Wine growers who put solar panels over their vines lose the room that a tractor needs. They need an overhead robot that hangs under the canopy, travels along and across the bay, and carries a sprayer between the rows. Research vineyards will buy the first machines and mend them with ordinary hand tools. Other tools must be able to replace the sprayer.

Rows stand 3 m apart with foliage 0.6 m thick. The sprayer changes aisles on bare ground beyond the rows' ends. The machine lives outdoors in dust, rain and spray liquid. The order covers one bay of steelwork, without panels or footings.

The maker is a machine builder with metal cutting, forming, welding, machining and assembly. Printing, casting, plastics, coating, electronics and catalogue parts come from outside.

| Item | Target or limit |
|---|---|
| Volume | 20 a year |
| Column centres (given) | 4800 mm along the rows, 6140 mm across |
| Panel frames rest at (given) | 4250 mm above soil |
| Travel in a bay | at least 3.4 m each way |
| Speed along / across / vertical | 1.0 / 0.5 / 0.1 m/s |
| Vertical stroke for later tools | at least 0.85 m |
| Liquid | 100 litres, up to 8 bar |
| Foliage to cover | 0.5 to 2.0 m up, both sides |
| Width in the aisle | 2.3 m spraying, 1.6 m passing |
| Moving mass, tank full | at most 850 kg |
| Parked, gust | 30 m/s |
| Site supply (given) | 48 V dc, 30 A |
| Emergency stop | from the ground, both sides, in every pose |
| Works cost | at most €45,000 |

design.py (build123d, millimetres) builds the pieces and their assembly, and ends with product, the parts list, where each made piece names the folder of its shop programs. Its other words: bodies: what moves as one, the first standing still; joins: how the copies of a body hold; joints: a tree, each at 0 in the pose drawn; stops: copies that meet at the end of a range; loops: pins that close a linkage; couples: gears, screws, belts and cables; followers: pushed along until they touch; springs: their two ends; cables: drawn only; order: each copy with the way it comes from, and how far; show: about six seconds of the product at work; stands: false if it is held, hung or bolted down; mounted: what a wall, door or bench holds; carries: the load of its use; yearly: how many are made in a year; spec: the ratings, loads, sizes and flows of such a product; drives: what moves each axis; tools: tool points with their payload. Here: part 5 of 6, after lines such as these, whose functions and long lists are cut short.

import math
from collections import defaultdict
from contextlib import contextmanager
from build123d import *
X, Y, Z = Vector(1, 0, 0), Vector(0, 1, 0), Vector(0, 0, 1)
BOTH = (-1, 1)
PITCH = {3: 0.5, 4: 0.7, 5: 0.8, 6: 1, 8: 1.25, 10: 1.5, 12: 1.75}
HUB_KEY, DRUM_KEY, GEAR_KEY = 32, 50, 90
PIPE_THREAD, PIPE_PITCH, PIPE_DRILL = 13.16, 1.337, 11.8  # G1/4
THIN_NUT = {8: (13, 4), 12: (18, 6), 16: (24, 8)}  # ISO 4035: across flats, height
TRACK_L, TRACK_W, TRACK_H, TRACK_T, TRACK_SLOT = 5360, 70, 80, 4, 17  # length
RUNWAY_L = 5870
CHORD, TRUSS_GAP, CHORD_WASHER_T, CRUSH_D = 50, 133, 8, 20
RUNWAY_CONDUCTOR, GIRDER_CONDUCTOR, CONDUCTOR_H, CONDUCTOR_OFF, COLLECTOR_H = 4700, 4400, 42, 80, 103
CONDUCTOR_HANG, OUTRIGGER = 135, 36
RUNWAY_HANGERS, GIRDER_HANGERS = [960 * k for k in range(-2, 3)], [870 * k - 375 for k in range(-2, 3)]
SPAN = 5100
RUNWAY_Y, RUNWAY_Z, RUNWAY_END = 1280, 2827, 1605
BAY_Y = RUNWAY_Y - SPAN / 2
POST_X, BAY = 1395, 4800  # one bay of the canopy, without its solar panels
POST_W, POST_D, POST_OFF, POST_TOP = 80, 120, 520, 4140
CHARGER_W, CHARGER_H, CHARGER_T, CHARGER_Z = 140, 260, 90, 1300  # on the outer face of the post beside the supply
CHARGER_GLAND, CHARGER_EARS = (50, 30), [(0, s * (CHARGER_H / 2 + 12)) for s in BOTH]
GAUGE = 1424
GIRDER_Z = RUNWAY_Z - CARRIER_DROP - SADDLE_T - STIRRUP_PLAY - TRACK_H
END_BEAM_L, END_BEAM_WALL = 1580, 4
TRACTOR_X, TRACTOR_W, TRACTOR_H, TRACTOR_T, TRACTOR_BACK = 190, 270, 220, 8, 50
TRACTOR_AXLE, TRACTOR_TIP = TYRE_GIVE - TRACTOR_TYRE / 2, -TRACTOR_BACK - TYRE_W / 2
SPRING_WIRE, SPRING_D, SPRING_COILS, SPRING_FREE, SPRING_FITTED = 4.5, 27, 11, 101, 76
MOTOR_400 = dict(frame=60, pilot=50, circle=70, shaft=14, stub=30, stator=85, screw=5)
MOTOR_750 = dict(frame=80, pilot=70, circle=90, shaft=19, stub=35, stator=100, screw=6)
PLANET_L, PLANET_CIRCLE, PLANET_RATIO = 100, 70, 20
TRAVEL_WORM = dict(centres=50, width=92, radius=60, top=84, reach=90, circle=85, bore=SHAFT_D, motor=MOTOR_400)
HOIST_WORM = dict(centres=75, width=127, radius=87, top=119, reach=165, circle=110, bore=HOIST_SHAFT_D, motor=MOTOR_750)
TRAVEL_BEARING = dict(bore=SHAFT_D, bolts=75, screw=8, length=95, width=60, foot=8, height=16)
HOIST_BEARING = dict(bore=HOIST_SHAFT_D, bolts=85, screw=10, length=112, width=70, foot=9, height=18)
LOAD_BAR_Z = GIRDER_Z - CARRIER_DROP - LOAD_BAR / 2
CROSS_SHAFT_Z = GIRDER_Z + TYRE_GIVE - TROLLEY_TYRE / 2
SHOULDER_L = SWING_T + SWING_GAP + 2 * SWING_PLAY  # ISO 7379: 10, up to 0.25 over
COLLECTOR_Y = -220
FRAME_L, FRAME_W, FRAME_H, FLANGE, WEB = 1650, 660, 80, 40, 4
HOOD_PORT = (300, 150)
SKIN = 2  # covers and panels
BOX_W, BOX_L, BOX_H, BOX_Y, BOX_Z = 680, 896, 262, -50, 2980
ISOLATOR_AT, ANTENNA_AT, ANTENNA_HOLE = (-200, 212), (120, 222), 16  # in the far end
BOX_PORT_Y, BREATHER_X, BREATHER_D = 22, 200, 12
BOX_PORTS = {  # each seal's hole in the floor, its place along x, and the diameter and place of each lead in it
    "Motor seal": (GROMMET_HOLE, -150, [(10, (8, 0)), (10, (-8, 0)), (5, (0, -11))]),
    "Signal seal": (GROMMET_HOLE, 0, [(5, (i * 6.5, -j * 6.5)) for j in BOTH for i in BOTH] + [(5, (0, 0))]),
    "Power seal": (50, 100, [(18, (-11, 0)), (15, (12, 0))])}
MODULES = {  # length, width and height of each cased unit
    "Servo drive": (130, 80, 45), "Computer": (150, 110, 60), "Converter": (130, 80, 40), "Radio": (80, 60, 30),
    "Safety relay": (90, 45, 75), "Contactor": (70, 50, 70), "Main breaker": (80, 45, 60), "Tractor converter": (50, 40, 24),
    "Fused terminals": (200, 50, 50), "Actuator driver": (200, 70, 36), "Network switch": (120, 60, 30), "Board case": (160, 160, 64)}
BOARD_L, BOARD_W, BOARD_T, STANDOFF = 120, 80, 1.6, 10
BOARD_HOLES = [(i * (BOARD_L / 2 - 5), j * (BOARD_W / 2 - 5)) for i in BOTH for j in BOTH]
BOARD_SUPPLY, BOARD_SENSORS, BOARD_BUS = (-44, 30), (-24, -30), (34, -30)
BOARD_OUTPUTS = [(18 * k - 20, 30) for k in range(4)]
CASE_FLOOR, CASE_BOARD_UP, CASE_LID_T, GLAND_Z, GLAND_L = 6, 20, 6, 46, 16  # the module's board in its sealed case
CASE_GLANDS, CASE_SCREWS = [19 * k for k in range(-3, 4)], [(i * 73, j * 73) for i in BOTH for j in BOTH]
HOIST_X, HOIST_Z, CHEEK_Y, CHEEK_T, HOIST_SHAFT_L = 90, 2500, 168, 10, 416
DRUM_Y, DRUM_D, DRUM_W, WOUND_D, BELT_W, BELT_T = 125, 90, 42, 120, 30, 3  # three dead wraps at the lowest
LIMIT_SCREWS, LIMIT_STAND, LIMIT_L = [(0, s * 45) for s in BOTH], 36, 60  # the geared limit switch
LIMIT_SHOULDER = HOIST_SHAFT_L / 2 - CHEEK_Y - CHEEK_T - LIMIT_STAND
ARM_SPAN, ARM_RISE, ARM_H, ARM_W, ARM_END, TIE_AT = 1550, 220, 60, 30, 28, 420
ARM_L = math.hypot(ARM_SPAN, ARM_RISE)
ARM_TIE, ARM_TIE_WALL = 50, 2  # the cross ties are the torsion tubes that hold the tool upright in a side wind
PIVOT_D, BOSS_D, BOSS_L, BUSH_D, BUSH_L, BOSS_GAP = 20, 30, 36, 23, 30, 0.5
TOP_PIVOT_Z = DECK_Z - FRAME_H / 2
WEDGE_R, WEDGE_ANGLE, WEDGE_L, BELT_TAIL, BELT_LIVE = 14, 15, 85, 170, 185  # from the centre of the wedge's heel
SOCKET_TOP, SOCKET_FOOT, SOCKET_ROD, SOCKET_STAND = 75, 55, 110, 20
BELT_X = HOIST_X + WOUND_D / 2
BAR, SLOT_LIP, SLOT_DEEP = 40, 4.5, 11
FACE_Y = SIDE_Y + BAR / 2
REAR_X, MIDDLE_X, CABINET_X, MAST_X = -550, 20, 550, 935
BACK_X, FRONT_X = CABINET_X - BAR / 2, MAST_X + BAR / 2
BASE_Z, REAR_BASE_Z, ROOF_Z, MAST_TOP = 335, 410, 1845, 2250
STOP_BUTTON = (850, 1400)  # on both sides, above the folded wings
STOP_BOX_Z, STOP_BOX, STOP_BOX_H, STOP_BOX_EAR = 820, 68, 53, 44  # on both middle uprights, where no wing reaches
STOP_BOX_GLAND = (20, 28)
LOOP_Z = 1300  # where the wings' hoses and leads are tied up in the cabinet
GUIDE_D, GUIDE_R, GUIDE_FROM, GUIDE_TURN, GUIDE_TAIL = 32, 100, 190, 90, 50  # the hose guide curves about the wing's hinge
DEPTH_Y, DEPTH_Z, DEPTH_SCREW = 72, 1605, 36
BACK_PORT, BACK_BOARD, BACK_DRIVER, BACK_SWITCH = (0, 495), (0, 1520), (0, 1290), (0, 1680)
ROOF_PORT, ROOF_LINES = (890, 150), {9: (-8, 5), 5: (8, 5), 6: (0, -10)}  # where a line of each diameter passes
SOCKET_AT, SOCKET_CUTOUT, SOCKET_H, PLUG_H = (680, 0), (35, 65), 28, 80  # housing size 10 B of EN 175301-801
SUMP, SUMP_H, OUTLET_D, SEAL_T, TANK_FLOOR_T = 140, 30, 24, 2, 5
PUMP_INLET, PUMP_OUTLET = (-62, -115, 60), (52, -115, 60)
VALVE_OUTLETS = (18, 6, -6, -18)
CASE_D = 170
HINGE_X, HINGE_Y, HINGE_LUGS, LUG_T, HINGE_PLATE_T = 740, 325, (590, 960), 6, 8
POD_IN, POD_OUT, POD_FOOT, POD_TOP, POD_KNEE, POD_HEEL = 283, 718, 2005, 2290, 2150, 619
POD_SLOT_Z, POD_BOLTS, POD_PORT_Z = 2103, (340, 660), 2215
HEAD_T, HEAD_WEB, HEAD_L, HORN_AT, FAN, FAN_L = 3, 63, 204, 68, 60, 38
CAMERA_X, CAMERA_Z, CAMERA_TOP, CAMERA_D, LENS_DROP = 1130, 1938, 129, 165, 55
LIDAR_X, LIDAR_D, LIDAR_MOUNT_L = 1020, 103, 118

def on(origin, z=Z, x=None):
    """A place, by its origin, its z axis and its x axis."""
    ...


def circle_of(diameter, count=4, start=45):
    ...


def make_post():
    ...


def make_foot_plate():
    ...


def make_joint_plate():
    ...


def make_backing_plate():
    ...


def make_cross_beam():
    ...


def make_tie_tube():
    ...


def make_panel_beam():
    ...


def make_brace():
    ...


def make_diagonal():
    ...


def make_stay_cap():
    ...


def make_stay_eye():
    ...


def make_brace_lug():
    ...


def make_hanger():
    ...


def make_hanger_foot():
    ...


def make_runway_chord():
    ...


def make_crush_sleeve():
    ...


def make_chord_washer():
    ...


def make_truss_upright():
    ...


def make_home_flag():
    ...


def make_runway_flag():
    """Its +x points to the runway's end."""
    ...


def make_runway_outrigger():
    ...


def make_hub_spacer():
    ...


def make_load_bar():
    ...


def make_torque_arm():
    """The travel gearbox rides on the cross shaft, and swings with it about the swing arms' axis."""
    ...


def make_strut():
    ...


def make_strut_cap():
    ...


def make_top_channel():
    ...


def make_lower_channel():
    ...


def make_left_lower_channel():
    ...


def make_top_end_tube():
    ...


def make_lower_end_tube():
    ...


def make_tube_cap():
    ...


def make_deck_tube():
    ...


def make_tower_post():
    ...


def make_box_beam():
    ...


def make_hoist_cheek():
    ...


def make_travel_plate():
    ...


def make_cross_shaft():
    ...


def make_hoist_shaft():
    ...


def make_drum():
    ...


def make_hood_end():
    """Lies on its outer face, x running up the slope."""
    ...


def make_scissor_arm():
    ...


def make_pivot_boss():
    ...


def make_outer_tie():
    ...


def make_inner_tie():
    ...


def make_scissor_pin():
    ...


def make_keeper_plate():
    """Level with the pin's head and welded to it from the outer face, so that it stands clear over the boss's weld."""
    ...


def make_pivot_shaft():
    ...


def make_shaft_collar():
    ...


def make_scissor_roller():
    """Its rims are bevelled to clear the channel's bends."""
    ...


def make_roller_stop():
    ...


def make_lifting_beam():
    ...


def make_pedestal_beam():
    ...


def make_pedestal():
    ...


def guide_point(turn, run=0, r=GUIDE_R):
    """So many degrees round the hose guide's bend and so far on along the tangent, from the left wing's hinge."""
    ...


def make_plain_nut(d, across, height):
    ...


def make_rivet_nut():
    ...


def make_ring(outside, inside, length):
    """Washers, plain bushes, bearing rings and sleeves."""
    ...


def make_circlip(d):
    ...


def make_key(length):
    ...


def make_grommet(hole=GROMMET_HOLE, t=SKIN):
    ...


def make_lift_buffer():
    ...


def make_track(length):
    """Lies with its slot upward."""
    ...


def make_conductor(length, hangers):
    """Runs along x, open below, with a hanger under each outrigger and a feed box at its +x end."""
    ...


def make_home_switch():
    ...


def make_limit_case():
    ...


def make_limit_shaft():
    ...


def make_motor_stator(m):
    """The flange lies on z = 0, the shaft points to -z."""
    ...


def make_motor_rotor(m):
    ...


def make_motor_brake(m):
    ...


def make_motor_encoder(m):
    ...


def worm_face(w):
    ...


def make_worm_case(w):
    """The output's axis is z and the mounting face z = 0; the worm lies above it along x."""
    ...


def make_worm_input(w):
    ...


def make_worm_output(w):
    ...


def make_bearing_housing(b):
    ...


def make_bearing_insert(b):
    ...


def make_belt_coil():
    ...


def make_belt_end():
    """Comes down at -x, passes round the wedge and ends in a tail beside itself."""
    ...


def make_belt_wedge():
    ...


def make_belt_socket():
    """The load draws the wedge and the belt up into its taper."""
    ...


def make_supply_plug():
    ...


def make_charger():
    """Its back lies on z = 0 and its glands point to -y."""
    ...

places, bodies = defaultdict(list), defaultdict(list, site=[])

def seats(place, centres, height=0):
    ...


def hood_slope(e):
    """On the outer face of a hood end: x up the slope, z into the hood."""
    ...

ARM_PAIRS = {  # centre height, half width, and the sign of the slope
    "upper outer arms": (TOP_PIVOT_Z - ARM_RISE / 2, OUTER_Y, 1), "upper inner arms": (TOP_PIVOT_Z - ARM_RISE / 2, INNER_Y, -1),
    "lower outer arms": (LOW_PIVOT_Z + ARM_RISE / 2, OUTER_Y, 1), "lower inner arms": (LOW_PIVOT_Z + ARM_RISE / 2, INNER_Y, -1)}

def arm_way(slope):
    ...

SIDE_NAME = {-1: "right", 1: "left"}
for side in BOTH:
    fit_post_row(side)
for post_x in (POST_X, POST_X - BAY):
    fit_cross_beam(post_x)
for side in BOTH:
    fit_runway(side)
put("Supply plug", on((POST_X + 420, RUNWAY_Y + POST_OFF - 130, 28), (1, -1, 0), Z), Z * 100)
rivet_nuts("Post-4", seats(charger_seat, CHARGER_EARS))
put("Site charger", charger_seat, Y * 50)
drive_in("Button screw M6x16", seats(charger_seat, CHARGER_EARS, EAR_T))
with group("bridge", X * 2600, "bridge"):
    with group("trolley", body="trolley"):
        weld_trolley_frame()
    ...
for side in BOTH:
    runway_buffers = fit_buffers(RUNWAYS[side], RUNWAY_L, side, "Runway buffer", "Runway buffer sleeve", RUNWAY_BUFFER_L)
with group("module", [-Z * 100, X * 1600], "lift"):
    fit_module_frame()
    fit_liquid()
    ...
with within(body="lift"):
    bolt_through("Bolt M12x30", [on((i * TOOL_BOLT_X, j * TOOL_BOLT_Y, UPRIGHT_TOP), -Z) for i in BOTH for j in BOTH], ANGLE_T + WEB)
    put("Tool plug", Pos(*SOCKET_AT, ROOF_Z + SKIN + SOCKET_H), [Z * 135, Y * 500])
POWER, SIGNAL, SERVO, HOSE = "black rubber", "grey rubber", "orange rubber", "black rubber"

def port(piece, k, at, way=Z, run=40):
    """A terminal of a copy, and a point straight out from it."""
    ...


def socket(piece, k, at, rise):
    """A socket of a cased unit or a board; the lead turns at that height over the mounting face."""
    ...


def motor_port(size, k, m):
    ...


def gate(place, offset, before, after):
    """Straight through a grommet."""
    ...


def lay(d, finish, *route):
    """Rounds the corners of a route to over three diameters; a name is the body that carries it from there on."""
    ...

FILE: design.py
def wire_bridge():
    feed = port("Runway conductor", 0, (RUNWAY_CONDUCTOR / 2, 15, 20), X, 60)
    x, y = feed[1].X, RUNWAY_Y + POST_OFF
    charge, supply = (port("Site charger", 0, (s * CHARGER_GLAND[0], -CHARGER_H / 2 - GLAND_L, CHARGER_GLAND[1]), -Y, run) for s, run in ((1, 80), (-1, 1000)))
    lay(12, POWER, "site", *feed, (x, y, feed[1].Z), (x, y, charge[1].Z), *charge[::-1])
    lay(12, POWER, "site", *supply, (supply[1].X, y + 130, 20), (POST_X + 200, y + 130, 8), *port("Supply plug", 0, (0, 0, 0), -Z)[::-1])
    end = port("Girder conductor", 0, (GIRDER_CONDUCTOR / 2, 15, 32), X, 70)
    brush = port("Runway collector", 0, (-22, 0, 28), -X, END_BEAM_L / 2)
    x, z = brush[1].X, GIRDER_Z + 60
    lay(12, POWER, "bridge", *brush, (x, brush[1].Y, z), (x, RUNWAY_Y - 130, z), *end[::-1])
    for k, (s, truck, rocker) in enumerate(((1, "bridge", "far tractor rocker"), (-1, "near truck", "near tractor rocker"))):
        end = port("Girder conductor", 0, (s * GIRDER_CONDUCTOR / 2, 12, 11), X * s)
        outside, beam = (BAY_Y + s * (SPAN / 2 + d) for d in (145, CONDUCTOR_OFF + 31))
        lay(10, POWER, "bridge", *end, truck, (x, BAY_Y + s * (SPAN / 2 - 90), z - 20), (x, outside, z - 20), (-600, outside, RUNWAY_Z), (-500, beam, RUNWAY_Z),
            (s * TRACTOR_X - 210, beam, RUNWAY_Z), rocker, *socket("Servo drive", k + 2, -25 * s, 120)[::-1])
        lay(10, SERVO, rocker, *socket("Servo drive", k + 2, 0, 300), *motor_port("Travel", k + 1, MOTOR_400)[::-1])
        for e in BOTH:  # 48 V from the drive's supply terminals, and 24 V back to its inputs and outputs
            lay(5, POWER, rocker, *socket("Tractor converter", k, 8 * e, 75), *socket("Servo drive", k + 2, 32 * s + 8 * e, 75)[::-1])
        for lane, lead in enumerate((port("Home switch", k + 2, (0, 0, -50), -Z), port("Storm pin", k + 1, (0, 0, -70), -Z))):
            y = BAY_Y + s * (SPAN / 2 + CONDUCTOR_OFF + 10 + 8 * lane)
            under = [(run, y, RUNWAY_Z - CHORD / 2 - 4) for run in (-540, s * TRACTOR_X - 220)]
            lay(5, SIGNAL, truck, *lead, (-610, lead[1].Y + 40 * s, lead[1].Z), *under, rocker, *socket("Servo drive", k + 2, (14 * lane - 54) * s, 85 + 12 * lane)[::-1])


def terminal(at):
    return "Fused terminals", 0, at


BOX_WIRES = [  # diameter, finish, height over the chassis, and the two sockets
    (10, POWER, 125, ("Main breaker", 0, -8), ("Contactor", 0, 20)), (8, POWER, 100, ("Main breaker", 0, -24), terminal(88)),
    (10, POWER, 150, ("Contactor", 0, -20), ("Contactor", 2, 20)), (5, SIGNAL, 102, ("Safety relay", 0, 12), ("Contactor", 2, 0)),
    (10, POWER, 120, ("Contactor", 2, -20), terminal(77)), (8, POWER, 150, terminal(45), ("Converter", 0, 45)),
    (8, POWER, 120, terminal(-88), ("Servo drive", 0, 0)), (8, POWER, 115, terminal(-78), ("Servo drive", 1, 10)),
    (8, POWER, 140, ("Converter", 0, -20), terminal(-42)), (8, POWER, 110, ("Converter", 0, -6), ("Contactor", 1, -6)),
    (8, POWER, 115, ("Contactor", 1, 10), terminal(12)), (5, POWER, 130, terminal(-60), ("Computer", 0, 60)),
    (5, POWER, 92, terminal(54), ("Radio", 0, -25)), (5, POWER, 108, terminal(61), ("Safety relay", 0, -30)),
    (5, POWER, 84, terminal(-52), ("IO board", 0, BOARD_SUPPLY)), (5, SIGNAL, 108, ("Radio", 0, 25), ("Safety relay", 0, 25)),
    (5, SIGNAL, 108, ("Safety relay", 0, 0), ("Contactor", 0, 0)), (5, SIGNAL, 120, ("Safety relay", 0, -20), ("Contactor", 1, 22)),
    (5, SIGNAL, 135, ("Safety relay", 0, -10), terminal(68)), (5, SIGNAL, 145, ("Computer", 0, 0), terminal(-68)),
    (5, SIGNAL, 95, ("Computer", 0, -50), ("Servo drive", 1, -50)), (5, SIGNAL, 80, ("Servo drive", 1, -35), ("Servo drive", 0, -35)),
    (5, SIGNAL, 100, ("Computer", 0, 40), ("IO board", 0, BOARD_BUS)), (5, SIGNAL, 175, ("Computer", 0, 20), ("Radio", 0, 0))]


def box_gate(seal, lane, before, after):
    _, x, lines = BOX_PORTS[seal]
    return gate(Pos(x, BOX_Y + BOX_PORT_Y, BOX_Z), lines[lane][1], before, after)


def wire_trolley():
    motors, switches, mains = BOX_PORTS
    minus, plus = (port("Battery", 0, (x, -150, 192)) for x in (160, 220))
    lay(10, POWER, "trolley", *minus, *socket("Main breaker", 0, 8, 227)[::-1])
    lay(10, "red rubber", "trolley", *plus, *port("Isolator", 0, (18, 0, -66), -Z)[::-1])
    lay(10, "red rubber", "trolley", *port("Isolator", 0, (-18, 0, -66), -Z), plus[1] + X * 36, *socket("Main breaker", 0, 24, 227)[::-1])
    coax = port("Antenna", 0, (0, 0, -14), -Z, 560)
    lay(5, POWER, "trolley", *coax, *socket("Radio", 0, 13, 200)[::-1])
    for d, finish, rise, a, b in BOX_WIRES:
        lay(d, finish, "trolley", *socket(*a, rise), *socket(*b, rise)[::-1])
    lay(10, SERVO, "trolley", *socket("Servo drive", 0, 48, 100), *box_gate(motors, 0, 107, -90), (228, 304, BOX_Z - 90), "trolley rocker", *motor_port("Travel", 0, MOTOR_400)[::-1])
    lay(10, SERVO, "trolley", *socket("Servo drive", 1, -16, 170), *box_gate(motors, 1, 177, -90), (-280, -70, CROSS_SHAFT_Z), *motor_port("Hoist", 0, MOTOR_750)[::-1])
    lay(5, SIGNAL, "trolley", *port("Limit switch", 0, (-16, 36, LIMIT_L / 2), Y, 150), *box_gate(motors, 2, -60, 145), *socket("Servo drive", 1, 35, 138)[::-1])
    inputs = [(BOARD_SENSORS[0] + 6 * k, BOARD_SENSORS[1]) for k in range(4)]
    for k, e in enumerate(BOTH):
        switch = port("Home switch", k, (0, 0, -50), -Z, 50)
        lay(5, SIGNAL, "trolley", *switch, (e * (GAUGE / 2 - 90), e * 200, switch[1].Z), *gate(hood_slope(e) * Pos(*HOOD_PORT), (0, -12), -45, 50),
            (e * 250, e * 60, BOX_Z - 130), *box_gate(switches, k, -120, 85), *socket("IO board", 0, inputs[3 * k], 78)[::-1])
        switch = port("Slack switch", k, (0, 0, -50), -Z)
        lay(5, SIGNAL, "trolley", *switch, (HOIST_X, switch[1].Y, BOX_Z - 150), *box_gate(switches, k + 2, -70, 75), *socket("IO board", 0, inputs[k + 1], 68)[::-1])
    lock = port("Storm pin", 0, (0, 0, -70), -Z)
    lay(5, SIGNAL, "trolley", *lock, (lock[1].X, 20 - HOOD_PORT[1], lock[1].Z), *gate(hood_slope(-1) * Pos(*HOOD_PORT), (-9, -8), -30, 70),
        (-250, 0, BOX_Z - 95), *box_gate(switches, 4, -45, 92), (-25, -175, BOX_Z + 92), *socket("IO board", 0, BOARD_OUTPUTS[0], 55)[::-1])
    brush = port("Collector", 0, (-22, 0, 28), -X, 80)
    lay(18, POWER, "trolley", *brush, (brush[1].X + 110, COLLECTOR_Y - 65, LOAD_BAR_Z + 18), (-GAUGE / 2 - 170, COLLECTOR_Y - 65, LOAD_BAR_Z + 10),
        (-GAUGE / 2 - 60, COLLECTOR_Y - 20, LOAD_BAR_Z - 48), (45 - GAUGE / 2, COLLECTOR_Y - 20, LOAD_BAR_Z - 48),
        *gate(hood_slope(-1) * Pos(*HOOD_PORT), (0, 6), -80, 60), (-250, -150, BOX_Z - 170), *box_gate(mains, 0, -170, 207), *socket(*terminal(-12), 200)[::-1])

    # The tool cable is tied to the scissor's cross ties and loops round each pivot
    def on_arms(name, along, up):
        z, _, slope = ARM_PAIRS[name]
        return Vector(0, SOCKET_AT[1], z) + arm_way(slope) * along + arm_way(slope).cross(Y) * up

    upper, lower, end, off_tie = "upper outer arms", "lower inner arms", ARM_L / 2, ARM_TIE / 2 + 10
    lay(15, POWER, "trolley", *socket(*terminal(32), 215), *box_gate(mains, 1, 222, -60), (380, -170, BOX_Z - 160),
        (470, -170, TOP_PIVOT_Z + 110), (600, SOCKET_AT[1], TOP_PIVOT_Z + 30), (FRAME_L / 2 - 10, SOCKET_AT[1], TOP_PIVOT_Z + 30),
        upper, *[on_arms(upper, *p) for p in ((end + 30, -78), (TIE_AT, -off_tie), (-TIE_AT, off_tie), (-end - 70, 62))],
        lower, *[on_arms(lower, *p) for p in ((-end - 70, -62), (-TIE_AT, -off_tie), (TIE_AT, off_tie))],
        "lift", *port("Tool plug", 0, (0, 0, PLUG_H), Z, 90)[::-1])
    for k, s in enumerate(BOTH):
        lay(BELT_T, "black rubber", "lift", port("Belt end", k, (-BELT_T / 2, 0, BELT_LIVE))[0],
            "trolley", (BELT_X, s * DRUM_Y, HOIST_Z - 40), "drum", (BELT_X, s * DRUM_Y, HOIST_Z - 18))


def roof_gate(s, d, before, after):
    x, y = ROOF_LINES[d]
    return gate(Pos(ROOF_PORT[0], s * ROOF_PORT[1], ROOF_Z), (x, s * y), before, after)


def riser(y, top=1340):
    """In through the cabinet's back, and up inside it."""
    return [(BACK_X - 50, y, BACK_PORT[1] + 15), (BACK_X + 60, y, BACK_PORT[1] + 15), (BACK_X + 60, y, top)]


def into_case(gland, at, drop=30):
    """Up through a gland of the board's case, to a socket of the board."""
    width = MODULES["Board case"][1]
    inside, outside = port("Board case", 0, (CASE_GLANDS[gland], 16 - width / 2, GLAND_Z), -Y, 16 + GLAND_L + drop)
    return [outside, inside, *socket("IO board", 1, at, GLAND_Z - CASE_FLOOR + (10 if at[1] > 0 else 0))[::-1]]


def wire_cabinet():
    def pins(y, run=70):
        return port("Tool socket", 0, (0, y, -16), -Z, run)

    lay(10, POWER, "lift", *pins(0, 150), *socket("Actuator driver", 0, 0, 190)[::-1])
    lay(5, POWER, "lift", *pins(-12, 200), (BACK_X + 110, CASE_GLANDS[0], 1394), *into_case(0, BOARD_SUPPLY))
    lay(5, SIGNAL, "lift", *pins(12, 200), (BACK_X + 110, CASE_GLANDS[5], 1394), *into_case(5, BOARD_BUS))
    lay(5, SIGNAL, "lift", *socket("Actuator driver", 0, 51, 75), *into_case(6, (BOARD_BUS[0] + 6, BOARD_BUS[1])))
    lay(5, SIGNAL, "lift", *pins(-20), *socket("Network switch", 0, -45, 80)[::-1])
    for k, s in enumerate(BOTH):
        lay(5, "yellow rubber", "lift", *port("Stop contacts", k, (8, 0, -47), -Z, 90), *pins(28 * s)[::-1])
        lead = port("Stop box", k, (-STOP_BOX / 2 - GLAND_L, *STOP_BOX_GLAND), -X, 70)
        lay(5, "yellow rubber", "lift", *lead, (MIDDLE_X + 90, s * FACE_Y, 650), (BACK_X - 150, s * 190, 620), *riser(132 * s, 920),
            (BACK_X + 70, s * 190, STOP_BUTTON[1] - 8), *port("Stop contacts", k, (-8, 0, -47), -Z, 60)[::-1])
        lay(5, SIGNAL, "lift", *port("Depth sensor", k, (0, 0, -32), -Z), *socket("Network switch", 0, 10 * s, 80)[::-1])
        lead = port("Actuator case", k, (60, 0, 33), X)
        lay(6, POWER, f"{SIDE_NAME[s]} actuator", *lead, "lift", lead[1] + (40, 0, 200), *socket("Actuator driver", 0, 28 * s, 170)[::-1])
        lay(5, POWER, "lift", *port("Section valve", k, (0, 0, 74)), *riser(100 * s), *into_case(3 + k, BOARD_OUTPUTS[k], 60))
    lead = port("Pump", 0, (0, 90, 60), Y, 30)
    lay(7, POWER, "lift", *lead, lead[1] + Z * 90, *riser(88, 1200), *socket("Actuator driver", 0, 14, 75)[::-1])
    lay(5, SIGNAL, "lift", *port("Pressure sensor", 0, (0, 0, 56), Z, 55), *riser(-110, 1352), *into_case(2, (BOARD_SENSORS[0] + 12, BOARD_SENSORS[1]), 50))
    lead = port("Level sensor", 0, (0, 0, -56), -Z, 25)
    lay(5, SIGNAL, "lift", *lead, (-100, -120, lead[1].Z), (MIDDLE_X, -120, 430), (MIDDLE_X + 100, -130, 590), *riser(-120, 1364), *into_case(1, BOARD_SENSORS, 40))
    for s, lead in ((-1, port("Lidar", 0, (-LIDAR_D / 2, 0, -7), -X, 78)),
                    (1, port("Camera housing", 0, (0, 0, CAMERA_TOP + 16), Z, 215) + [(ROOF_PORT[0], 0, MAST_TOP + BAR + 8)])):
        lay(6, POWER, "lift", *lead, *roof_gate(s, 6, 170, -70), *socket("Network switch", 0, 28 * s, 100)[::-1])


def through_guide(side, lane):
    """From a loop that hangs in the cabinet and swings with the wing, along the hose guide into the wing."""
    s, (u, v) = BOTH[side], circle_of(16, 6, 160)[lane]
    way = [guide_point(GUIDE_TURN, GUIDE_TAIL + 75 - 2 * s * v, GUIDE_R + u), *[guide_point(turn, 0, GUIDE_R + u) for turn in range(GUIDE_TURN, -1, -15)],
           guide_point(0, -GUIDE_TAIL - 30, GUIDE_R + u)]
    loop = [(x, s * (175 - 3 * u), LOOP_Z - 2 * s * v) for x in (HINGE_X - 65, HINGE_X + 20)]
    return [*loop, f"{SIDE_NAME[s]} wing", *[port("Hose guide", side, p + Z * v)[0] for p in way]]

def plumb():
    suction, back = (port(elbow, 0, (50, 0, -26), X, 170) for elbow in ("Tank outlet", "Tank return"))
    lay(25, HOSE, "lift", *suction, *port("Strainer", 0, (0, 0, 56), Z, 45)[::-1])
    tail = port("Hose tail", 1, (0, 0, 30), Z, 70)
    lay(14, HOSE, "lift", *port("Hose tail", 0, (0, 0, 30), Z, 50), tail[1] + (-38, 0, 110), *tail[::-1])
    relief = port("Regulator", 0, (-36, 0, 24), -X, 52)
    lay(14, HOSE, "lift", *relief, relief[1] + (0, 175, -35), (MIDDLE_X + 40, 200, 442), *back[::-1])  # stirs the tank
    for side, s in enumerate(BOTH):
        for k in range(4):
            outlet = port("Section valve", side, (28, s * VALVE_OUTLETS[k], 21), X, 200)
            x, y = outlet[1].X, outlet[1].Y + 40 * s
            if k < 3:
                head, hose, lead = 3 * side + k, through_guide(side, 2 * k), through_guide(side, 2 * k + 1)
            else:
                head, pod = 6 + side, on((FRONT_X + CASE_D / 2, s * POD_IN, POD_PORT_Z), Y * s)
                hose, lead = (roof_gate(s, d, -120, 330) + gate(pod, (u, u), -90, 50) for d, u in ((9, -8), (5, 8)))
            lay(9, HOSE, "lift", *outlet, (x, y, 700), (x, y, 900), *hose, *port("Nozzle", head, (0, 0, -28), -Z, 195)[::-1])
            lay(5, POWER, "lift", *socket("Actuator driver", 0, s * (44 + 14 * k), 130), *lead, *port("Fan", 2 * head, (14, -27, -FAN_L), -Z, 70)[::-1])
            lay(4, POWER, f"{SIDE_NAME[s]} wing" if k < 3 else "lift", *port("Fan", 2 * head, (-14, -27, -FAN_L), -Z, 20),
                *port("Fan", 2 * head + 1, (14, -27, -FAN_L), -Z, 20)[::-1])


wire_bridge()
wire_trolley()
wire_cabinet()
plumb()


# ---------------------------------------------------------------- list of pieces

STEEL, SHAFT_STEEL, STAINLESS, ACETAL = "mild steel S235", "steel C45", "stainless steel 303", "acetal (POM)"
WELDING_STAINLESS, WETTED_STAINLESS = "stainless steel 304", "stainless steel 316"
STRONG_STEEL, PIN_STEEL = "structural steel S355", "alloy steel 42CrMo4"
SHEET, PROFILE, BILLET = "aluminium 5052-H32", "aluminium 6063-T6", "aluminium 6061-T6"
GALVANISED, BARE, ANODISED = "zinc steel", "aluminium", "anodised aluminium"
TEAL, WHITE, YELLOW, GREY, BEIGE = "#45b0b2 paint", "white paint", "#f2c832 paint", "#a9b4bc paint", "#cfcabd paint"
SERVO_400 = "servo motor 48 V 400 W, 1.27 Nm, 3000 rpm, with spring brake and absolute encoder, IP65"
SERVO_750 = "servo motor 48 V 750 W, 2.39 Nm, 3000 rpm, with spring brake and absolute encoder, IP65"
PLANETARY = "planetary gearbox 70 mm, 20:1, clamp input, taper roller output bearings, sealed"
TRAVEL_GEARBOX = "worm gearbox size 50, 30:1, clamp input, hollow shaft 25, sealed"
HOIST_GEARBOX = "helical worm gearbox size 75, 160:1, clamp input, hollow shaft 30, sealed"
BEARING_25 = "oval flanged bearing unit UFL005, shaft 25, with clamp collar, sealed"
BEARING_30 = "oval flanged bearing unit UFL006, shaft 30, with clamp collar, sealed"
TRACK_BUFFER = "track end stop with cellular polyurethane buffer 56 x 60 x 210, 300 J in 110 mm at 6 kN, on a steel shoe for two M12 bolts"
RUNWAY_BUFFER = "track end stop with cellular polyurethane buffer 56 x 60 x 360, 514 J in 188 mm at 6 kN, on a steel shoe for two M12 bolts"
WEDGE_SOCKET = "wedge socket for a 30 x 3 lifting belt, with M12 rod, 26 kN"
STORM_LOCK = "bistable solenoid lock with two coils, 24 V 12 W, pin 10 mm, stroke 10, 3 kN in shear, M20 x 1.5, IP65"
LIMIT_SWITCH = "geared cam limit switch 24 V, 5:1, two adjustable cams, stub shaft M8, IP65"
STOP_STATION = "emergency stop station 68 x 68, 40 mm head, key release, 2 NC, IP66"
TOOL_CONNECTOR = "keyed heavy-duty connector size 10 B with locking lever, modules of 2 x 40 A, 12 x 10 A and shielded Ethernet, IP65"
BOARD_CASE = "sealed enclosure 160 x 160 x 70 with clear lid and seven M12 glands, IP67"
ACTUATOR = "electric linear actuator 24 V, 1500 N, 12 mm/s, stroke 100, with position sensor, IP66"
DOME = "pan and tilt dome camera 24 V 18 W with servo motors, IP66"
LIDAR = "lidar 16 channels, 24 V 8 W, IP67"
STANDARDS = {"Bolt": "ISO4017", "Cap screw": "ISO4762", "Button screw": "ISO7380", "Sunk screw": "ISO10642",
             "Set screw": "ISO4026", "Lock nut": "ISO10511", "Thin nut": "ISO4035", "Clinch nut": "CLINCH"}


def made(folder, material, finish, **more):
    return {"folder": folder, "material": material, "finish": finish, **more}


def bought(name, material, finish, grams, **more):
    return {"bought": name, "material": material, "finish": finish, "grams": grams, **more}


def thread(d, start, run, male=False, pitch=None):
    return {"male": male, "d": d, "pitch": pitch or PITCH[d], "from": list(Vector(start)), "to": list(Vector(start) + run)}


def tapped_circle(d, circle, face, depth=14):
    return [thread(d, seat.position, Plane(face).z_dir * -depth) for seat in seats(face, circle_of(circle))]


def worm_threads(w):
    return tapped_circle(8, w["circle"], on((0, 0, 0), -Z), 16) + tapped_circle(w["motor"]["screw"], w["motor"]["circle"], worm_face(w))


PIPE_STUD = thread(PIPE_THREAD, (0, 0, 0), -Z * 9, True, PIPE_PITCH)
BULKHEAD_STUD = thread(OUTLET_D, (0, 0, 0), Z * 18, True, 1.5)
CASE_THREADS = [thread(4, (x, y, MODULES["Board case"][2]), -Z * 12) for x, y in CASE_SCREWS] + [
    thread(3, (x, y + CASE_BOARD_UP, CASE_FLOOR), -Z * 5) for x, y in BOARD_HOLES]

pieces = {
    "Foot plate": made("foot_plate", STEEL, GALVANISED),
    "Post": made("post", STEEL, GALVANISED),
    "Joint plate": made("joint_plate", STEEL, GALVANISED),
    "Backing plate": made("backing_plate", STEEL, GALVANISED),
    "Tie tube": made("tie_tube", STEEL, GALVANISED),
    "Panel beam": made("panel_beam", STEEL, GALVANISED),
    "Brace lug": made("brace_lug", STEEL, GALVANISED),
    "Diagonal": made("diagonal", STEEL, GALVANISED),
    "Stay cap": made("stay_cap", STEEL, GALVANISED),
    "Stay eye": made("stay_eye", STEEL, GALVANISED),
    "Brace": made("brace", STEEL, GALVANISED),
    "Cross beam": made("cross_beam", STEEL, GALVANISED),
    "Hanger": made("hanger", STEEL, GALVANISED),
    "Hanger foot": made("hanger_foot", STEEL, GALVANISED),
    "Home flag": made("home_flag", STEEL, GALVANISED),
    "Runway flag": made("runway_flag", STEEL, GALVANISED),
    "Truss upright": made("truss_upright", STEEL, GALVANISED),
    "Runway chord": made("runway_chord", STEEL, GALVANISED),
    "Crush sleeve": made("crush_sleeve", STEEL, GALVANISED),
    "Chord washer": made("chord_washer", STEEL, GALVANISED),
    "Runway outrigger": made("runway_outrigger", STEEL, GALVANISED),
    "Top end tube": made("top_end_tube", STEEL, TEAL),
    "Top channel": made("top_channel", STEEL, TEAL),
    "Shaft collar": made("shaft_collar", STEEL, TEAL),
    "Roller stop": made("roller_stop", STEEL, TEAL),
    "Tube cap": made("tube_cap", STEEL, TEAL),
    "Strut cap": made("strut_cap", STEEL, GREY),
    "Strut": made("strut", STEEL, GREY),
    "Deck tube": made("deck_tube", STEEL, TEAL),
    "Hoist cheek": made("hoist_cheek", STEEL, TEAL),
    "Tower post": made("tower_post", STEEL, GREY),
    "Box beam": made("box_beam", STEEL, GREY),
    "Travel plate": made("travel_plate", STEEL, TEAL),
    "Torque arm": made("torque_arm", STEEL, "zinc steel"),
    "Drum": made("drum", BILLET, ANODISED),
    "Hoist shaft": made("hoist_shaft", SHAFT_STEEL, "zinc steel"),
    "Scissor arm": made("scissor_arm", STEEL, TEAL),
    "Outer tie": made("outer_tie", STEEL, TEAL),
    "Pivot boss": made("pivot_boss", STEEL, TEAL),
    "Inner tie": made("inner_tie", STEEL, TEAL),
    "Scissor pin": made("scissor_pin", WELDING_STAINLESS, "stainless steel"),
    "Keeper plate": made("keeper_plate", WELDING_STAINLESS, "stainless steel"),
    "Scissor roller": made("scissor_roller", ACETAL, "black plastic"),
    "Pivot shaft": made("pivot_shaft", PIN_STEEL, "nickel"),
    "Lifting beam": made("lifting_beam", STRONG_STEEL, TEAL),
    "Pedestal beam": made("pedestal_beam", STEEL, TEAL),
    "Lower end tube": made("lower_end_tube", STEEL, TEAL),
    "Lower channel": made("lower_channel", STEEL, TEAL),
    "Left lower channel": made("left_lower_channel", STEEL, TEAL),
    "Pedestal": made("pedestal", STEEL, TEAL),
    "Hood end": made("hood_end", SHEET, WHITE),
    "Cross shaft": made("cross_shaft", SHAFT_STEEL, "zinc steel"),
    "Hub spacer": made("hub_spacer", STAINLESS, "stainless steel"),
    "Load bar": made("load_bar", STRONG_STEEL, BEIGE),
    "Pivot pad": made("pivot_pad", STRONG_STEEL, BEIGE),
    "Spring shelf": made("spring_shelf", STRONG_STEEL, BEIGE),
    "Swing arm": made("swing_arm", STRONG_STEEL, YELLOW),
    "Wheel carrier": made("wheel_carrier", STEEL, GALVANISED),
    "Collector bracket": made("collector_bracket", STEEL, BEIGE),
    "Wheel axle": made("wheel_axle", STAINLESS, "stainless steel"),
    "Track wheel": made("track_wheel", SHAFT_STEEL, "zinc steel"),
    "Drive hub": made("drive_hub", BILLET, ANODISED),
    "Hood side": made("hood_side", SHEET, WHITE),
    "Box body": made("box_body", SHEET, WHITE),
    "Box post": made("box_post", BILLET, WHITE),
    "Chassis plate": made("chassis_plate", SHEET, BARE),
    "IO board": made("io_board", "FR4", "green plastic"),
    "Box end": made("box_end", SHEET, WHITE),
    "Hatch end": made("hatch_end", SHEET, WHITE),
    "Box hatch": made("box_hatch", SHEET, WHITE),
    "Lid gasket": made("lid_gasket", "foam", "black rubber"),
    "Box lid": made("box_lid", SHEET, WHITE),
    "Girder chord": made("girder_chord", STEEL, GALVANISED),
    "Girder outrigger": made("girder_outrigger", STEEL, GALVANISED),
    "Saddle": made("saddle", STEEL, GALVANISED),
    "Stirrup": made("stirrup", STRONG_STEEL, GALVANISED),
    "End beam": made("end_beam", STEEL, GALVANISED),
    "Rocker boss": made("rocker_boss", STEEL, GALVANISED),
    "Tractor plate": made("tractor_plate", STEEL, YELLOW),
    "Rocker pin": made("rocker_pin", WELDING_STAINLESS, "stainless steel"),
    "Spring lug": made("spring_lug", STEEL, YELLOW),
    "Tractor cover": made("tractor_cover", SHEET, YELLOW),
    "Rear upright": made("rear_upright", PROFILE, ANODISED),
    "Tank rail": made("tank_rail", PROFILE, ANODISED),
    "Middle upright": made("middle_upright", PROFILE, ANODISED),
    "Rail": made("rail", PROFILE, ANODISED),
    "Cabinet upright": made("cabinet_upright", PROFILE, ANODISED),
    "Cabinet rail": made("cabinet_rail", PROFILE, ANODISED),
    "Mast": made("mast", PROFILE, ANODISED),
    "Drilled rail": made("drilled_rail", PROFILE, ANODISED),
    "Anchor rail": made("anchor_rail", PROFILE, ANODISED),
    "Keel": made("keel", PROFILE, ANODISED),
    "Cabinet floor": made("cabinet_floor", SHEET, BARE),
    "Skid": made("skid", PROFILE, ANODISED),
    "Anchor plate": made("anchor_plate", SHEET, BARE),
    "Tank floor": made("tank_floor", SHEET, BARE),
    "Tank": made("tank", "HDPE", "white plastic"),
    "Hold bar": made("hold_bar", STRONG_STEEL, GALVANISED),
    "Pump floor": made("pump_floor", SHEET, BARE),
    "Manifold": made("manifold", WETTED_STAINLESS, "stainless steel"),
    "Cabinet back": made("cabinet_back", SHEET, BARE),
    "Cabinet roof": made("cabinet_roof", SHEET, BARE),
    "Cabinet side": made("cabinet_side", SHEET, BARE),
    "Diamond web": made("diamond_web", SHEET, BARE),
    "Waist plate": made("waist_plate", SHEET, BARE),
    "Gusset": made("gusset", SHEET, BARE),
    "Hinge plate": made("hinge_plate", SHEET, BARE),
    "Fixed lug": made("fixed_lug", SHEET, BARE),
    "Wing band": made("wing_band", SHEET, BARE),
    "Wing spar": made("wing_spar", SHEET, BARE),
    "Hose guide": made("hose_guide", SHEET, BARE),
    "Crank lug": made("crank_lug", SHEET, BARE),
    "Wing plate": made("wing_plate", SHEET, BARE),
    "Wing lug": made("wing_lug", SHEET, BARE),
    "Wing sill": made("wing_sill", PROFILE, ANODISED),
    "Head carrier": made("head_carrier", SHEET, BARE),
    "Nozzle bridge": made("nozzle_bridge", SHEET, BARE),
    "Spray shield": made("spray_shield", SHEET, BARE),
    "Air horn": made("air_horn", "PP", "black plastic"),
    "Hinge pin": made("hinge_pin", STAINLESS, "stainless steel"),
    "Right top angle": made("right_top_angle", SHEET, BARE),
    "Rear valance": made("rear_valance", SHEET, BARE),
    "Front valance": made("front_valance", SHEET, BARE),
    "Locating pin": made("locating_pin", STAINLESS, "stainless steel"),
    "Left top angle": made("left_top_angle", SHEET, BARE),
    "Cabinet front": made("cabinet_front", SHEET, BARE),
    "Front band": made("front_band", SHEET, BARE),
    "Front catch": made("front_catch", SHEET, BARE),
    "Spine": made("spine", PROFILE, ANODISED),
    "Spine shim": made("spine_shim", SHEET, BARE),
    "Spine plate": made("spine_plate", SHEET, BARE),
    "Pod beam": made("pod_beam", PROFILE, ANODISED),
    "Pod band": made("pod_band", SHEET, BARE),
    "Pod back": made("pod_back", SHEET, BARE),
    "Pod front": made("pod_front", SHEET, BARE),
    "Pod rim": made("pod_rim", SHEET, BARE),
    "Pod cover": made("pod_cover", SHEET, BARE),
    "Sensor shelf": made("sensor_shelf", SHEET, BARE),
    "Lidar mount": made("lidar_mount", "PA12", "grey plastic"),
    "Camera stem": made("camera_stem", BILLET, WHITE),
    "Lock bracket": made("lock_bracket", STRONG_STEEL, BEIGE),
    "Lock eye": made("lock_eye", STEEL, GALVANISED),
    "Box rail": made("box_rail", PROFILE, WHITE),
    "Track": bought("enclosed crane track 70 x 80 x 4, slot 17, 5360 long, drilled for end stops", "structural steel S355", "zinc steel", 43200),
    "Runway track": bought("enclosed crane track 70 x 80 x 4, slot 17, 5870 long, drilled for end stops", "structural steel S355", "zinc steel", 47300),
    "Runway conductor": bought("enclosed conductor bar, 4 poles, 48 V 40 A, with hangers and feed box", "PVC and copper", "#e0606a plastic", 5500, threads=[thread(8, (x, 0, CONDUCTOR_HANG), -Z * 13) for x in RUNWAY_HANGERS]),
    "Supply plug": bought("keyed plug 48 V 32 A for the site's supply, IP67", "PA6", "grey plastic", 220),
    "Site charger": bought("boost charger for a 48 V LiFePO4 battery, draws 48 V 30 A at most, gives 57 V 23 A, IP67", "aluminium", "dark grey paint", 3500),
    "Rivet nut": bought("small-head blind nut M6 for a 9 mm hole, grip 0.5 to 4, as set", "mild steel", "zinc steel", 3, threads=[thread(6, (0, 0, -5), -Z * 6.5)]),
    "Hoist worm wheel": bought(HOIST_GEARBOX, "bronze", "bronze", 2000),
    "Hoist worm": bought(HOIST_GEARBOX, "hardened steel", "bright steel", 1000),
    "Hoist gear case": bought(HOIST_GEARBOX, "aluminium", "#3d5f8c paint", 4800, threads=worm_threads(HOIST_WORM)),
    "Hoist motor stator": bought(SERVO_750, "steel", "black paint", 1750),
    "Hoist motor brake": bought(SERVO_750, "steel", "black paint", 800),
    "Hoist motor encoder": bought(SERVO_750, "steel", "red plastic", 200),
    "Hoist motor rotor": bought(SERVO_750, "steel", "bright steel", 700),
    "Belt coil": bought("steel-cord polyurethane lifting belt 30 x 3, 32 kN, wound end", "polyurethane rubber", "black rubber", 300),
    "Key 50": bought("parallel key DIN6885 A 8 x 7 x 50, steel C45", "steel C45", "bright steel", 21),
    "Key 90": bought("parallel key DIN6885 A 8 x 7 x 90, steel C45", "steel C45", "bright steel", 39),
    "Hoist bearing insert": bought(BEARING_30, "bearing steel 100Cr6", "bright steel", 140),
    "Hoist bearing housing": bought(BEARING_30, "zinc", "zinc steel", 220),
    "Slack switch": bought("diffuse photoelectric sensor M12 x 1, 24 V, 50 mm, IP67", "stainless steel", "stainless steel", 30, threads=[thread(12, (0, 0, 0), -Z * 45, True, 1)]),
    "Limit switch": bought(LIMIT_SWITCH, "PA6", "yellow plastic", 280),
    "Limit switch shaft": bought(LIMIT_SWITCH, "stainless steel", "stainless steel", 35, threads=[thread(8, (0, 0, LIMIT_SHOULDER), -Z * 12, True)]),
    "Limit spacer": bought("distance sleeve 10 x 4.3 x 36", "aluminium", "aluminium", 6),
    "Sensor nut": {"bought": "ISO4035 M12x1", "finish": "stainless steel"},
    "Pivot bush": bought("wrapped composite bush 20 x 23 x 30", "bronze with PTFE", "dark grey plastic", 23),
    "Circlip 20": bought("shaft circlip DIN 471 20 x 1.2, groove 19 x 1.3", "spring steel", "blackened spring steel", 1.3),
    "Lift buffer": bought("rubber buffer 30 x 20, M8 stud", "rubber", "black rubber", 35, threads=[thread(8, (0, 0, 0), -Z * 16, True)]),
    "Belt end": bought("steel-cord polyurethane lifting belt 30 x 3, 32 kN, wedged end", "polyurethane rubber", "black rubber", 80),
    "Belt socket": bought(WEDGE_SOCKET, "cast steel", "zinc steel", 900, threads=[thread(12, (0, 0, -SOCKET_FOOT), -Z * SOCKET_ROD, True)]),
    "Belt wedge": bought(WEDGE_SOCKET, "cast steel", "zinc steel", 420),
    "Travel worm wheel": bought(TRAVEL_GEARBOX, "bronze", "bronze", 1000),
    "Travel worm": bought(TRAVEL_GEARBOX, "hardened steel", "bright steel", 500),
    "Travel gear case": bought(TRAVEL_GEARBOX, "aluminium", "#3d5f8c paint", 2000, threads=worm_threads(TRAVEL_WORM)),
    "Travel motor stator": bought(SERVO_400, "steel", "black paint", 850),
    "Travel motor brake": bought(SERVO_400, "steel", "black paint", 400),
    "Travel motor encoder": bought(SERVO_400, "steel", "red plastic", 150),
    "Travel motor rotor": bought(SERVO_400, "steel", "bright steel", 300),
    "Grommet": bought("rubber grommet for a 40 mm hole in 2 mm sheet", "rubber EPDM", "black rubber", 4),
    "Key 32": bought("parallel key DIN6885 A 8 x 7 x 32, steel C45", "steel C45", "bright steel", 13),
    "Travel bearing insert": bought(BEARING_25, "bearing steel 100Cr6", "bright steel", 100),
    "Travel bearing housing": bought(BEARING_25, "zinc", "zinc steel", 140),
    "Collector": bought("sprung current collector, 7 poles, 48 V 60 A, with twin silver-graphite shoes on the data poles", "PA6 and carbon", "black plastic", 350),
    "Runway collector": bought("sprung current collector, 4 poles, 48 V 40 A", "PA6 and carbon", "black plastic", 350),
    "Wheel bearing outer ring": {"bought": "BEARING 6201"},
    "Wheel bearing inner ring": {"bought": "BEARING 6201"},
    "Circlip 12": bought("shaft circlip DIN 471 12 x 1, groove 11.5 x 1.1", "spring steel", "blackened spring steel", 0.5),
    "Cam follower": bought("cam follower KR16, sealed, M6 stud", "stainless steel", "stainless steel", 19, threads=[thread(6, (0, 0, 0), -Z * 16, True)]),
    "Trolley tyre": bought("polyurethane tyre 100 x 40, 85 Shore A, bore 50, for bonding", "polyurethane rubber", "#8a3b1c rubber", 280),
    "Home switch": bought("inductive proximity sensor M12 x 1, 24 V, 8 mm, IP67", "stainless steel", "stainless steel", 30, threads=[thread(12, (0, 0, 0), -Z * 45, True, 1)]),
    "Storm lock": bought(STORM_LOCK, "steel and copper", "stainless steel", 380, threads=[thread(20, (0, 0, 0), Z * 20, True, 1.5)]),
    "Storm pin": bought(STORM_LOCK, "stainless steel", "stainless steel", 75),
    "Large washer": bought("large washer 8.4 x 30 x 2", "stainless steel", "stainless steel", 10),
    "Battery": bought("LiFePO4 battery 48 V 100 Ah with protection board, thermistor and fuse", "steel and cells", "dark blue paint", 40000),
    "Servo drive": bought("servo drive 48 V 20 A, 60 A peak, CAN, brake output, IP65", "aluminium", "black paint", 550),
    "Computer": bought("vision and motion computer 24 V 40 W", "aluminium", "dark grey paint", 1100),
    "Converter": bought("dc converter 48 V to 24 V 720 W", "aluminium", "aluminium", 700),
    "Tractor converter": bought("potted dc converter 48 V to 24 V 48 W, with input fuse, IP67", "aluminium", "aluminium", 90),
    "Motor seal": bought("sealing grommet for a 40 mm hole in 2 mm sheet, for lines of 10, 10 and 5 mm, IP66", "rubber EPDM", "black rubber", 9),
    "Signal seal": bought("sealing grommet for a 40 mm hole in 2 mm sheet, for five lines of 5 mm, IP66", "rubber EPDM", "black rubber", 9),
    "Power seal": bought("sealing grommet for a 50 mm hole in 2 mm sheet, for lines of 18 and 15 mm, IP66", "rubber EPDM", "black rubber", 12),
    "Breather": bought("membrane breather plug M12 x 1 with seal, IP67", "PA6", "black plastic", 3, threads=[thread(BREATHER_D, (0, 0, 0), -Z * 10, True, 1)]),
    "Radio": bought("radio modem with stop receiver 24 V 5 W", "PA6", "grey plastic", 200),
    "Antenna": bought("whip antenna with elbow and bulkhead stud M16 x 1.5, IP67", "PA6 and brass", "black plastic", 70, threads=[thread(ANTENNA_HOLE, (0, 0, 0), -Z * 14, True, 1.5)]),
    "Antenna nut": {"bought": "ISO4035 M16x1.5", "finish": "stainless steel"},
    "Safety relay": bought("two-channel safety relay 24 V", "PA6", "yellow plastic", 250),
    "Contactor": bought("dc contactor 48 V 150 A, coil 24 V", "PA6", "black plastic", 450),
    "Main breaker": bought("dc circuit breaker 48 V 100 A", "PA6", "white plastic", 300),
    "Isolator handle": bought("padlockable rotary handle for a 22 mm hole, IP66", "PA6", "red plastic", 60, threads=[thread(22, (0, 0, 0), -Z * 13, True, 1.5)]),
    "Isolator": bought("battery isolating switch 48 V 150 A, with fixing ring 22 mm", "PA6 and copper", "black plastic", 260, threads=[thread(22, (0, 0, -SKIN), -Z * 12, pitch=1.5)]),
    "Fused terminals": bought("terminal block with twelve blade fuses 58 V, 2 to 40 A, and signal terminals", "PA6", "grey plastic", 350),
    "Standoff": bought("hexagon standoff M3 x 10, male and female", "brass", "nickel", 2, threads=[thread(3, (0, 0, 0), -Z * 4, True), thread(3, (0, 0, STANDOFF), -Z * 7)]),
    "Lid spacer": bought("distance sleeve 10 x 5.3 x 4", "aluminium", "aluminium", 0.6),
    "Bonded seal": bought("bonded seal washer M5, 5.7 x 10 x 1, stainless with EPDM lip", "stainless steel", "stainless steel", 0.4),
    "Girder conductor": bought("enclosed conductor bar, 7 poles, 48 V 60 A, with hangers and feed box", "PVC and copper", "grey plastic", 6500, threads=[thread(8, (x, 0, CONDUCTOR_HANG), -Z * 13) for x in GIRDER_HANGERS]),
    "Track buffer": bought(TRACK_BUFFER, "polyurethane rubber", "black rubber", 370),
    "Buffer sleeve": bought(TRACK_BUFFER, "mild steel", "zinc steel", 330),
    "Runway buffer": bought(RUNWAY_BUFFER, "polyurethane rubber", "black rubber", 630),
    "Runway buffer sleeve": bought(RUNWAY_BUFFER, "mild steel", "zinc steel", 330),
    "Planetary output": bought(PLANETARY, "steel", "bright steel", 770, threads=[thread(8, (0, 0, TRACTOR_TIP), Z * 20)]),
    "Planetary input": bought(PLANETARY, "steel", "bright steel", 230),
    "Planetary case": bought(PLANETARY, "steel", "dark grey paint", 1200, threads=tapped_circle(6, PLANET_CIRCLE, on((0, 0, 0), -Z)) + tapped_circle(5, MOTOR_400["circle"], Pos(0, 0, PLANET_L))),
    "Tractor tyre": bought("polyurethane tyre 135 x 40, 85 Shore A, bore 50, for bonding", "polyurethane rubber", "#8a3b1c rubber", 590),
    "Rocker bush": bought("flanged wrapped composite bush 20 x 23 x 16.5", "bronze with PTFE", "dark grey plastic", 15),
    "Pressure spring": bought(f"compression spring, wire {SPRING_WIRE}, outer {SPRING_D}, free length {SPRING_FREE}, {SPRING_COILS} active coils, ground", "spring steel", "zinc steel", 115),
    "Seat washer": bought("large washer ISO 7093 M12", "stainless steel", "stainless steel", 22),
    "Shoulder screw": bought("shoulder screw ISO 7379 12 x 10, M10", "stainless steel", "stainless steel", 35, threads=[thread(10, (0, 0, -SHOULDER_L), -Z * 16, True)]),
    "Hammer nut": bought("hammer nut with spring leaf for profile 40, slot 8, M6, steel", "mild steel", "zinc steel", 4.6, threads=[thread(6, (0, 0, 2.2), -Z * 7.2)]),
    "Bulkhead seal": bought("flat gasket 34 x 24 x 2, EPDM", "rubber EPDM", "black rubber", 1),
    "Tank outlet": bought("bulkhead tank elbow M24 x 1.5, 19 mm hose tail", "stainless steel 316", "stainless steel", 220, threads=[BULKHEAD_STUD]),
    "Bulkhead nut": bought("back nut M24 x 1.5 for tank fittings", "stainless steel 316", "stainless steel", 53, threads=[thread(OUTLET_D, (0, 0, 0), Z * 10, pitch=1.5)]),
    "Tank return": bought("bulkhead tank elbow M24 x 1.5, 10 mm hose tail", "stainless steel 316", "stainless steel", 200, threads=[BULKHEAD_STUD]),
    "Level sensor": bought("hydrostatic level sensor 0.1 bar, M24 x 1.5, 24 V", "stainless steel 316", "stainless steel", 170, threads=[BULKHEAD_STUD]),
    "Tank lid": bought("vented tank lid 200 mm with seal, filler sieve and band clamp", "PP", "black plastic", 350),
    "Tank pad": bought("levelling foot 40 mm, M8 x 60", "PA6 and steel", "black plastic", 40, threads=[thread(8, (0, 0, 14), Z * 60, True)]),
    "Pump": bought("diaphragm pump 24 V 170 W, 12 l/min open flow, 8 bar at most", "PP and steel", "black plastic", 3400, threads=[thread(20, PUMP_INLET, X * 14, pitch=1.5), thread(PIPE_THREAD, PUMP_OUTLET, -X * 12, pitch=PIPE_PITCH)]),
    "Strainer": bought("suction strainer 50 mesh with shut-off, M20 x 1.5, 19 mm hose tail", "PP", "grey plastic", 70, threads=[thread(20, (0, 0, 0), -Z * 12, True, 1.5)]),
    "Hose tail": bought("hose fitting G1/4, 10 mm tail, with seal", "stainless steel", "stainless steel", 30, threads=[PIPE_STUD]),
    "Screw plug": bought("screw plug G1/4 with seal", "stainless steel", "stainless steel", 25, threads=[PIPE_STUD]),
    "Section valve": bought("solenoid valve 24 V 8 W, G1/4, four outlets, 10 bar", "PA6 and copper", "black plastic", 260, threads=[PIPE_STUD]),
    "Pressure sensor": bought("pressure sensor 10 bar, G1/4, 24 V", "stainless steel", "stainless steel", 70, threads=[PIPE_STUD]),
    "Regulator": bought("pressure regulator 3 to 8 bar, G1/4, with return", "PP", "red plastic", 150, threads=[PIPE_STUD]),
    "Port grommet": bought("rubber edge trim for 2 mm sheet, 660 long", "rubber EPDM", "black rubber", 14),
    "Actuator driver": bought("dual motor driver with pump and fan outputs and position inputs, 24 V 30 A, CAN, IP67", "aluminium", "black paint", 600),
    "Network switch": bought("network switch with 24 V power over Ethernet, 5 ports M12, 40 W, IP67", "aluminium", "dark grey paint", 250),
    "Board case": bought(BOARD_CASE, "PC", "grey plastic", 380, threads=CASE_THREADS),
    "Board case lid": bought(BOARD_CASE, "PC", "clear", 150),
    "Tool socket": bought(TOOL_CONNECTOR, "aluminium", "grey paint", 220),
    "Tool plug": bought(TOOL_CONNECTOR, "aluminium", "grey paint", 280),
    "Roof seal": bought("sealing grommet for a 40 mm hole in 2 mm sheet, for lines of 9, 6 and 5 mm, IP66", "rubber EPDM", "black rubber", 9),
    "Stop button": bought("emergency stop button 22 mm, 40 mm head, twist release", "PA6", "red plastic", 28, threads=[thread(22, (0, 0, 0), -Z * 13, True, 1.5)]),
    "Stop contacts": bought("contact block 2 NC with fixing ring, 22 mm", "PA6", "grey plastic", 32, threads=[thread(22, (0, 0, -SKIN), -Z * 12, pitch=1.5)]),
    "Stop box": bought(STOP_STATION, "PC", "yellow plastic", 150),
    "Stop box button": bought(STOP_STATION, "PA6", "red plastic", 45),
    "Actuator case": bought(ACTUATOR, "aluminium and zinc", "aluminium", 750),
    "Actuator rod": bought(ACTUATOR, "stainless steel", "chrome", 280),
    "Hinge bush": bought("flanged polymer bush 12 x 14 x 8", "acetal (POM)", "black plastic", 1),
    "Hose grommet": bought("rubber grommet for a 20 mm hole in 3 mm sheet", "rubber EPDM", "black rubber", 2),
    "Guide grommet": bought("ribbed push-in end grommet for tube 32 x 2", "rubber EPDM", "black rubber", 2),
    "Nozzle": bought("anti-drip hollow cone nozzle 0.6 l/min, M12 x 1, ceramic tip", "brass", "brass", 55, threads=[thread(12, (0, 0, 0), -Z * 10, True, 1)]),
    "Fan": bought("fan 60 x 38, 24 V 18 W, IP68, with finger guard", "PBT-GF30", "black plastic", 130),
    "Clamp lever": bought("adjustable clamping lever M6 x 10, lever 72 mm", "zinc", "#f08a4b paint", 75, threads=[thread(6, (0, 0, 0), -Z * 10, True)]),
    "Pin washer": bought("large washer ISO 7093 M6", "stainless steel", "stainless steel", 3),
    "Actuator pin": bought("clevis pin 8 x 53 with circlip groove", "stainless steel", "stainless steel", 23),
    "Circlip 8": bought("shaft circlip DIN 471 8 x 0.8, groove 7.6 x 0.9", "spring steel", "blackened spring steel", 0.2),
    "Depth sensor": bought("time-of-flight depth camera 24 V 4 W, IP67", "aluminium", "black plastic", 220, threads=[thread(4, (0, s * DEPTH_SCREW, 0), -Z * 8) for s in BOTH]),
    "Shelf grommet": bought("rubber grommet for an 18 mm hole in 6 mm sheet", "rubber EPDM", "black rubber", 2),
    "Lidar": bought(LIDAR, "aluminium", "aluminium", 780, threads=[thread(6, (0, 0, 0), -Z * 10)]),
    "Lidar window": bought(LIDAR, "PC", "#17493f plastic", 50),
    "Tapping screw": {"bought": "TAPPING 4.8x16"},
    "Camera housing": bought(DOME, "aluminium", "white paint", 1200, threads=[thread(24, (0, 0, CAMERA_TOP), Z * 16, True, 1.5)]),
    "Camera turret": bought(DOME, "PC", "#23272e plastic", 500),
    "Camera lens": bought(DOME, "PC and glass", "black plastic", 300),
}
for piece_name in places:
    kind, _, size = piece_name.rpartition(" ")
    if kind in STANDARDS:
        pieces[piece_name] = {"bought": f"{STANDARDS[kind]} {size}", "finish": "stainless steel"}


def copies(name, shape):
    return [place * shape for place in places[name]]


if __name__ == "__main__":
    assembly = Compound(children=[
        *copies("Foot plate", make_foot_plate()),  # Foot plate
        *copies("Post", make_post()),  # Post
        *copies("Joint plate", make_joint_plate()),  # Joint plate
        *copies("Backing plate", make_backing_plate()),  # Backing plate
        *copies("Tie tube", make_tie_tube()),  # Tie tube
        *copies("Panel beam", make_panel_beam()),  # Panel beam
        *copies("Brace lug", make_brace_lug()),  # Brace lug
        *copies("Diagonal", make_diagonal()),  # Diagonal
        *copies("Stay cap", make_stay_cap()),  # Stay cap
        *copies("Stay eye", make_stay_eye()),  # Stay eye
        *copies("Brace", make_brace()),  # Brace
        *copies("Cross beam", make_cross_beam()),  # Cross beam
        *copies("Hanger", make_hanger()),  # Hanger
        *copies("Hanger foot", make_hanger_foot()),  # Hanger foot
        *copies("Track", make_track(TRACK_L)),  # Track
        *copies("Runway track", make_track(RUNWAY_L)),  # Runway track
        *copies("Home flag", make_home_flag()),  # Home flag
        *copies("Runway flag", make_runway_flag()),  # Runway flag
        *copies("Truss upright", make_truss_upright()),  # Truss upright
        *copies("Runway chord", make_runway_chord()),  # Runway chord
        *copies("Crush sleeve", make_crush_sleeve()),  # Crush sleeve
        *copies("Chord washer", make_chord_washer()),  # Chord washer
        *copies("Runway outrigger", make_runway_outrigger()),  # Runway outrigger
        *copies("Runway conductor", make_conductor(RUNWAY_CONDUCTOR, RUNWAY_HANGERS)),  # Runway conductor
        *copies("Supply plug", make_supply_plug()),  # Supply plug
        *copies("Site charger", make_charger()),  # Site charger
        *copies("Top end tube", make_top_end_tube()),  # Top end tube
        *copies("Top channel", make_top_channel()),  # Top channel
        *copies("Shaft collar", make_shaft_collar()),  # Shaft collar
        *copies("Roller stop", make_roller_stop()),  # Roller stop
        *copies("Tube cap", make_tube_cap()),  # Tube cap
        *copies("Strut cap", make_strut_cap()),  # Strut cap
        *copies("Strut", make_strut()),  # Strut
        *copies("Deck tube", make_deck_tube()),  # Deck tube
        *copies("Hoist cheek", make_hoist_cheek()),  # Hoist cheek
        *copies("Tower post", make_tower_post()),  # Tower post
        *copies("Box beam", make_box_beam()),  # Box beam
        *copies("Travel plate", make_travel_plate()),  # Travel plate
        *copies("Torque arm", make_torque_arm()),  # Torque arm
        *copies("Rivet nut", make_rivet_nut()),  # Rivet nut
        *copies("Hoist worm wheel", make_worm_output(HOIST_WORM)),  # Hoist worm wheel
        *copies("Hoist worm", make_worm_input(HOIST_WORM)),  # Hoist worm
        *copies("Hoist gear case", make_worm_case(HOIST_WORM)),  # Hoist gear case
        *copies("Hoist motor stator", make_motor_stator(MOTOR_750)),  # Hoist motor stator
        *copies("Hoist motor brake", make_motor_brake(MOTOR_750)),  # Hoist motor brake
        *copies("Hoist motor encoder", make_motor_encoder(MOTOR_750)),  # Hoist motor encoder
        *copies("Hoist motor rotor", make_motor_rotor(MOTOR_750)),  # Hoist motor rotor
        *copies("Drum", make_drum()),  # Drum
        *copies("Belt coil", make_belt_coil()),  # Belt coil
        *copies("Hoist shaft", make_hoist_shaft()),  # Hoist shaft
        *copies("Key 50", make_key(DRUM_KEY)),  # Key 50
        *copies("Key 90", make_key(GEAR_KEY)),  # Key 90
        *copies("Hoist bearing insert", make_bearing_insert(HOIST_BEARING)),  # Hoist bearing insert
        *copies("Hoist bearing housing", make_bearing_housing(HOIST_BEARING)),  # Hoist bearing housing
        *copies("Slack switch", make_home_switch()),  # Slack switch
        *copies("Limit switch", make_limit_case()),  # Limit switch
        *copies("Limit switch shaft", make_limit_shaft()),  # Limit switch shaft
        *copies("Limit spacer", make_ring(10, 4.3, LIMIT_STAND)),  # Limit spacer
        *copies("Sensor nut", make_plain_nut(12, *THIN_NUT[12])),  # Sensor nut
        *copies("Scissor arm", make_scissor_arm()),  # Scissor arm
        *copies("Outer tie", make_outer_tie()),  # Outer tie
        *copies("Pivot boss", make_pivot_boss()),  # Pivot boss
        *copies("Pivot bush", make_ring(BUSH_D, PIVOT_D + 0.06, BUSH_L)),  # Pivot bush
        *copies("Inner tie", make_inner_tie()),  # Inner tie
        *copies("Scissor pin", make_scissor_pin()),  # Scissor pin
        *copies("Keeper plate", make_keeper_plate()),  # Keeper plate
        *copies("Circlip 20", make_circlip(20)),  # Circlip 20
        *copies("Scissor roller", make_scissor_roller()),  # Scissor roller
        *copies("Pivot shaft", make_pivot_shaft()),  # Pivot shaft
        *copies("Lifting beam", make_lifting_beam()),  # Lifting beam
        *copies("Pedestal beam", make_pedestal_beam()),  # Pedestal beam
        *copies("Lower end tube", make_lower_end_tube()),  # Lower end tube
        *copies("Lower channel", make_lower_channel()),  # Lower channel
        *copies("Left lower channel", make_left_lower_channel()),  # Left lower channel
        *copies("Pedestal", make_pedestal()),  # Pedestal
        *copies("Lift buffer", make_lift_buffer()),  # Lift buffer
        *copies("Belt end", make_belt_end()),  # Belt end
        *copies("Belt socket", make_belt_socket()),  # Belt socket
        *copies("Belt wedge", make_belt_wedge()),  # Belt wedge
        *copies("Travel worm wheel", make_worm_output(TRAVEL_WORM)),  # Travel worm wheel
        *copies("Travel worm", make_worm_input(TRAVEL_WORM)),  # Travel worm
        *copies("Travel gear case", make_worm_case(TRAVEL_WORM)),  # Travel gear case
        *copies("Travel motor stator", make_motor_stator(MOTOR_400)),  # Travel motor stator
        *copies("Travel motor brake", make_motor_brake(MOTOR_400)),  # Travel motor brake
        *copies("Travel motor encoder", make_motor_encoder(MOTOR_400)),  # Travel motor encoder
        *copies("Travel motor rotor", make_motor_rotor(MOTOR_400)),  # Travel motor rotor
        *copies("Hood end", make_hood_end()),  # Hood end
        *copies("Grommet", make_grommet()),  # Grommet
        *copies("Cross shaft", make_cross_shaft()),  # Cross shaft
        *copies("Key 32", make_key(HUB_KEY)),  # Key 32
        *copies("Travel bearing insert", make_bearing_insert(TRAVEL_BEARING)),  # Travel bearing insert
        *copies("Travel bearing housing", make_bearing_housing(TRAVEL_BEARING)),  # Travel bearing housing
        *copies("Hub spacer", make_hub_spacer()),  # Hub spacer
        *copies("Load bar", make_load_bar()),  # Load bar
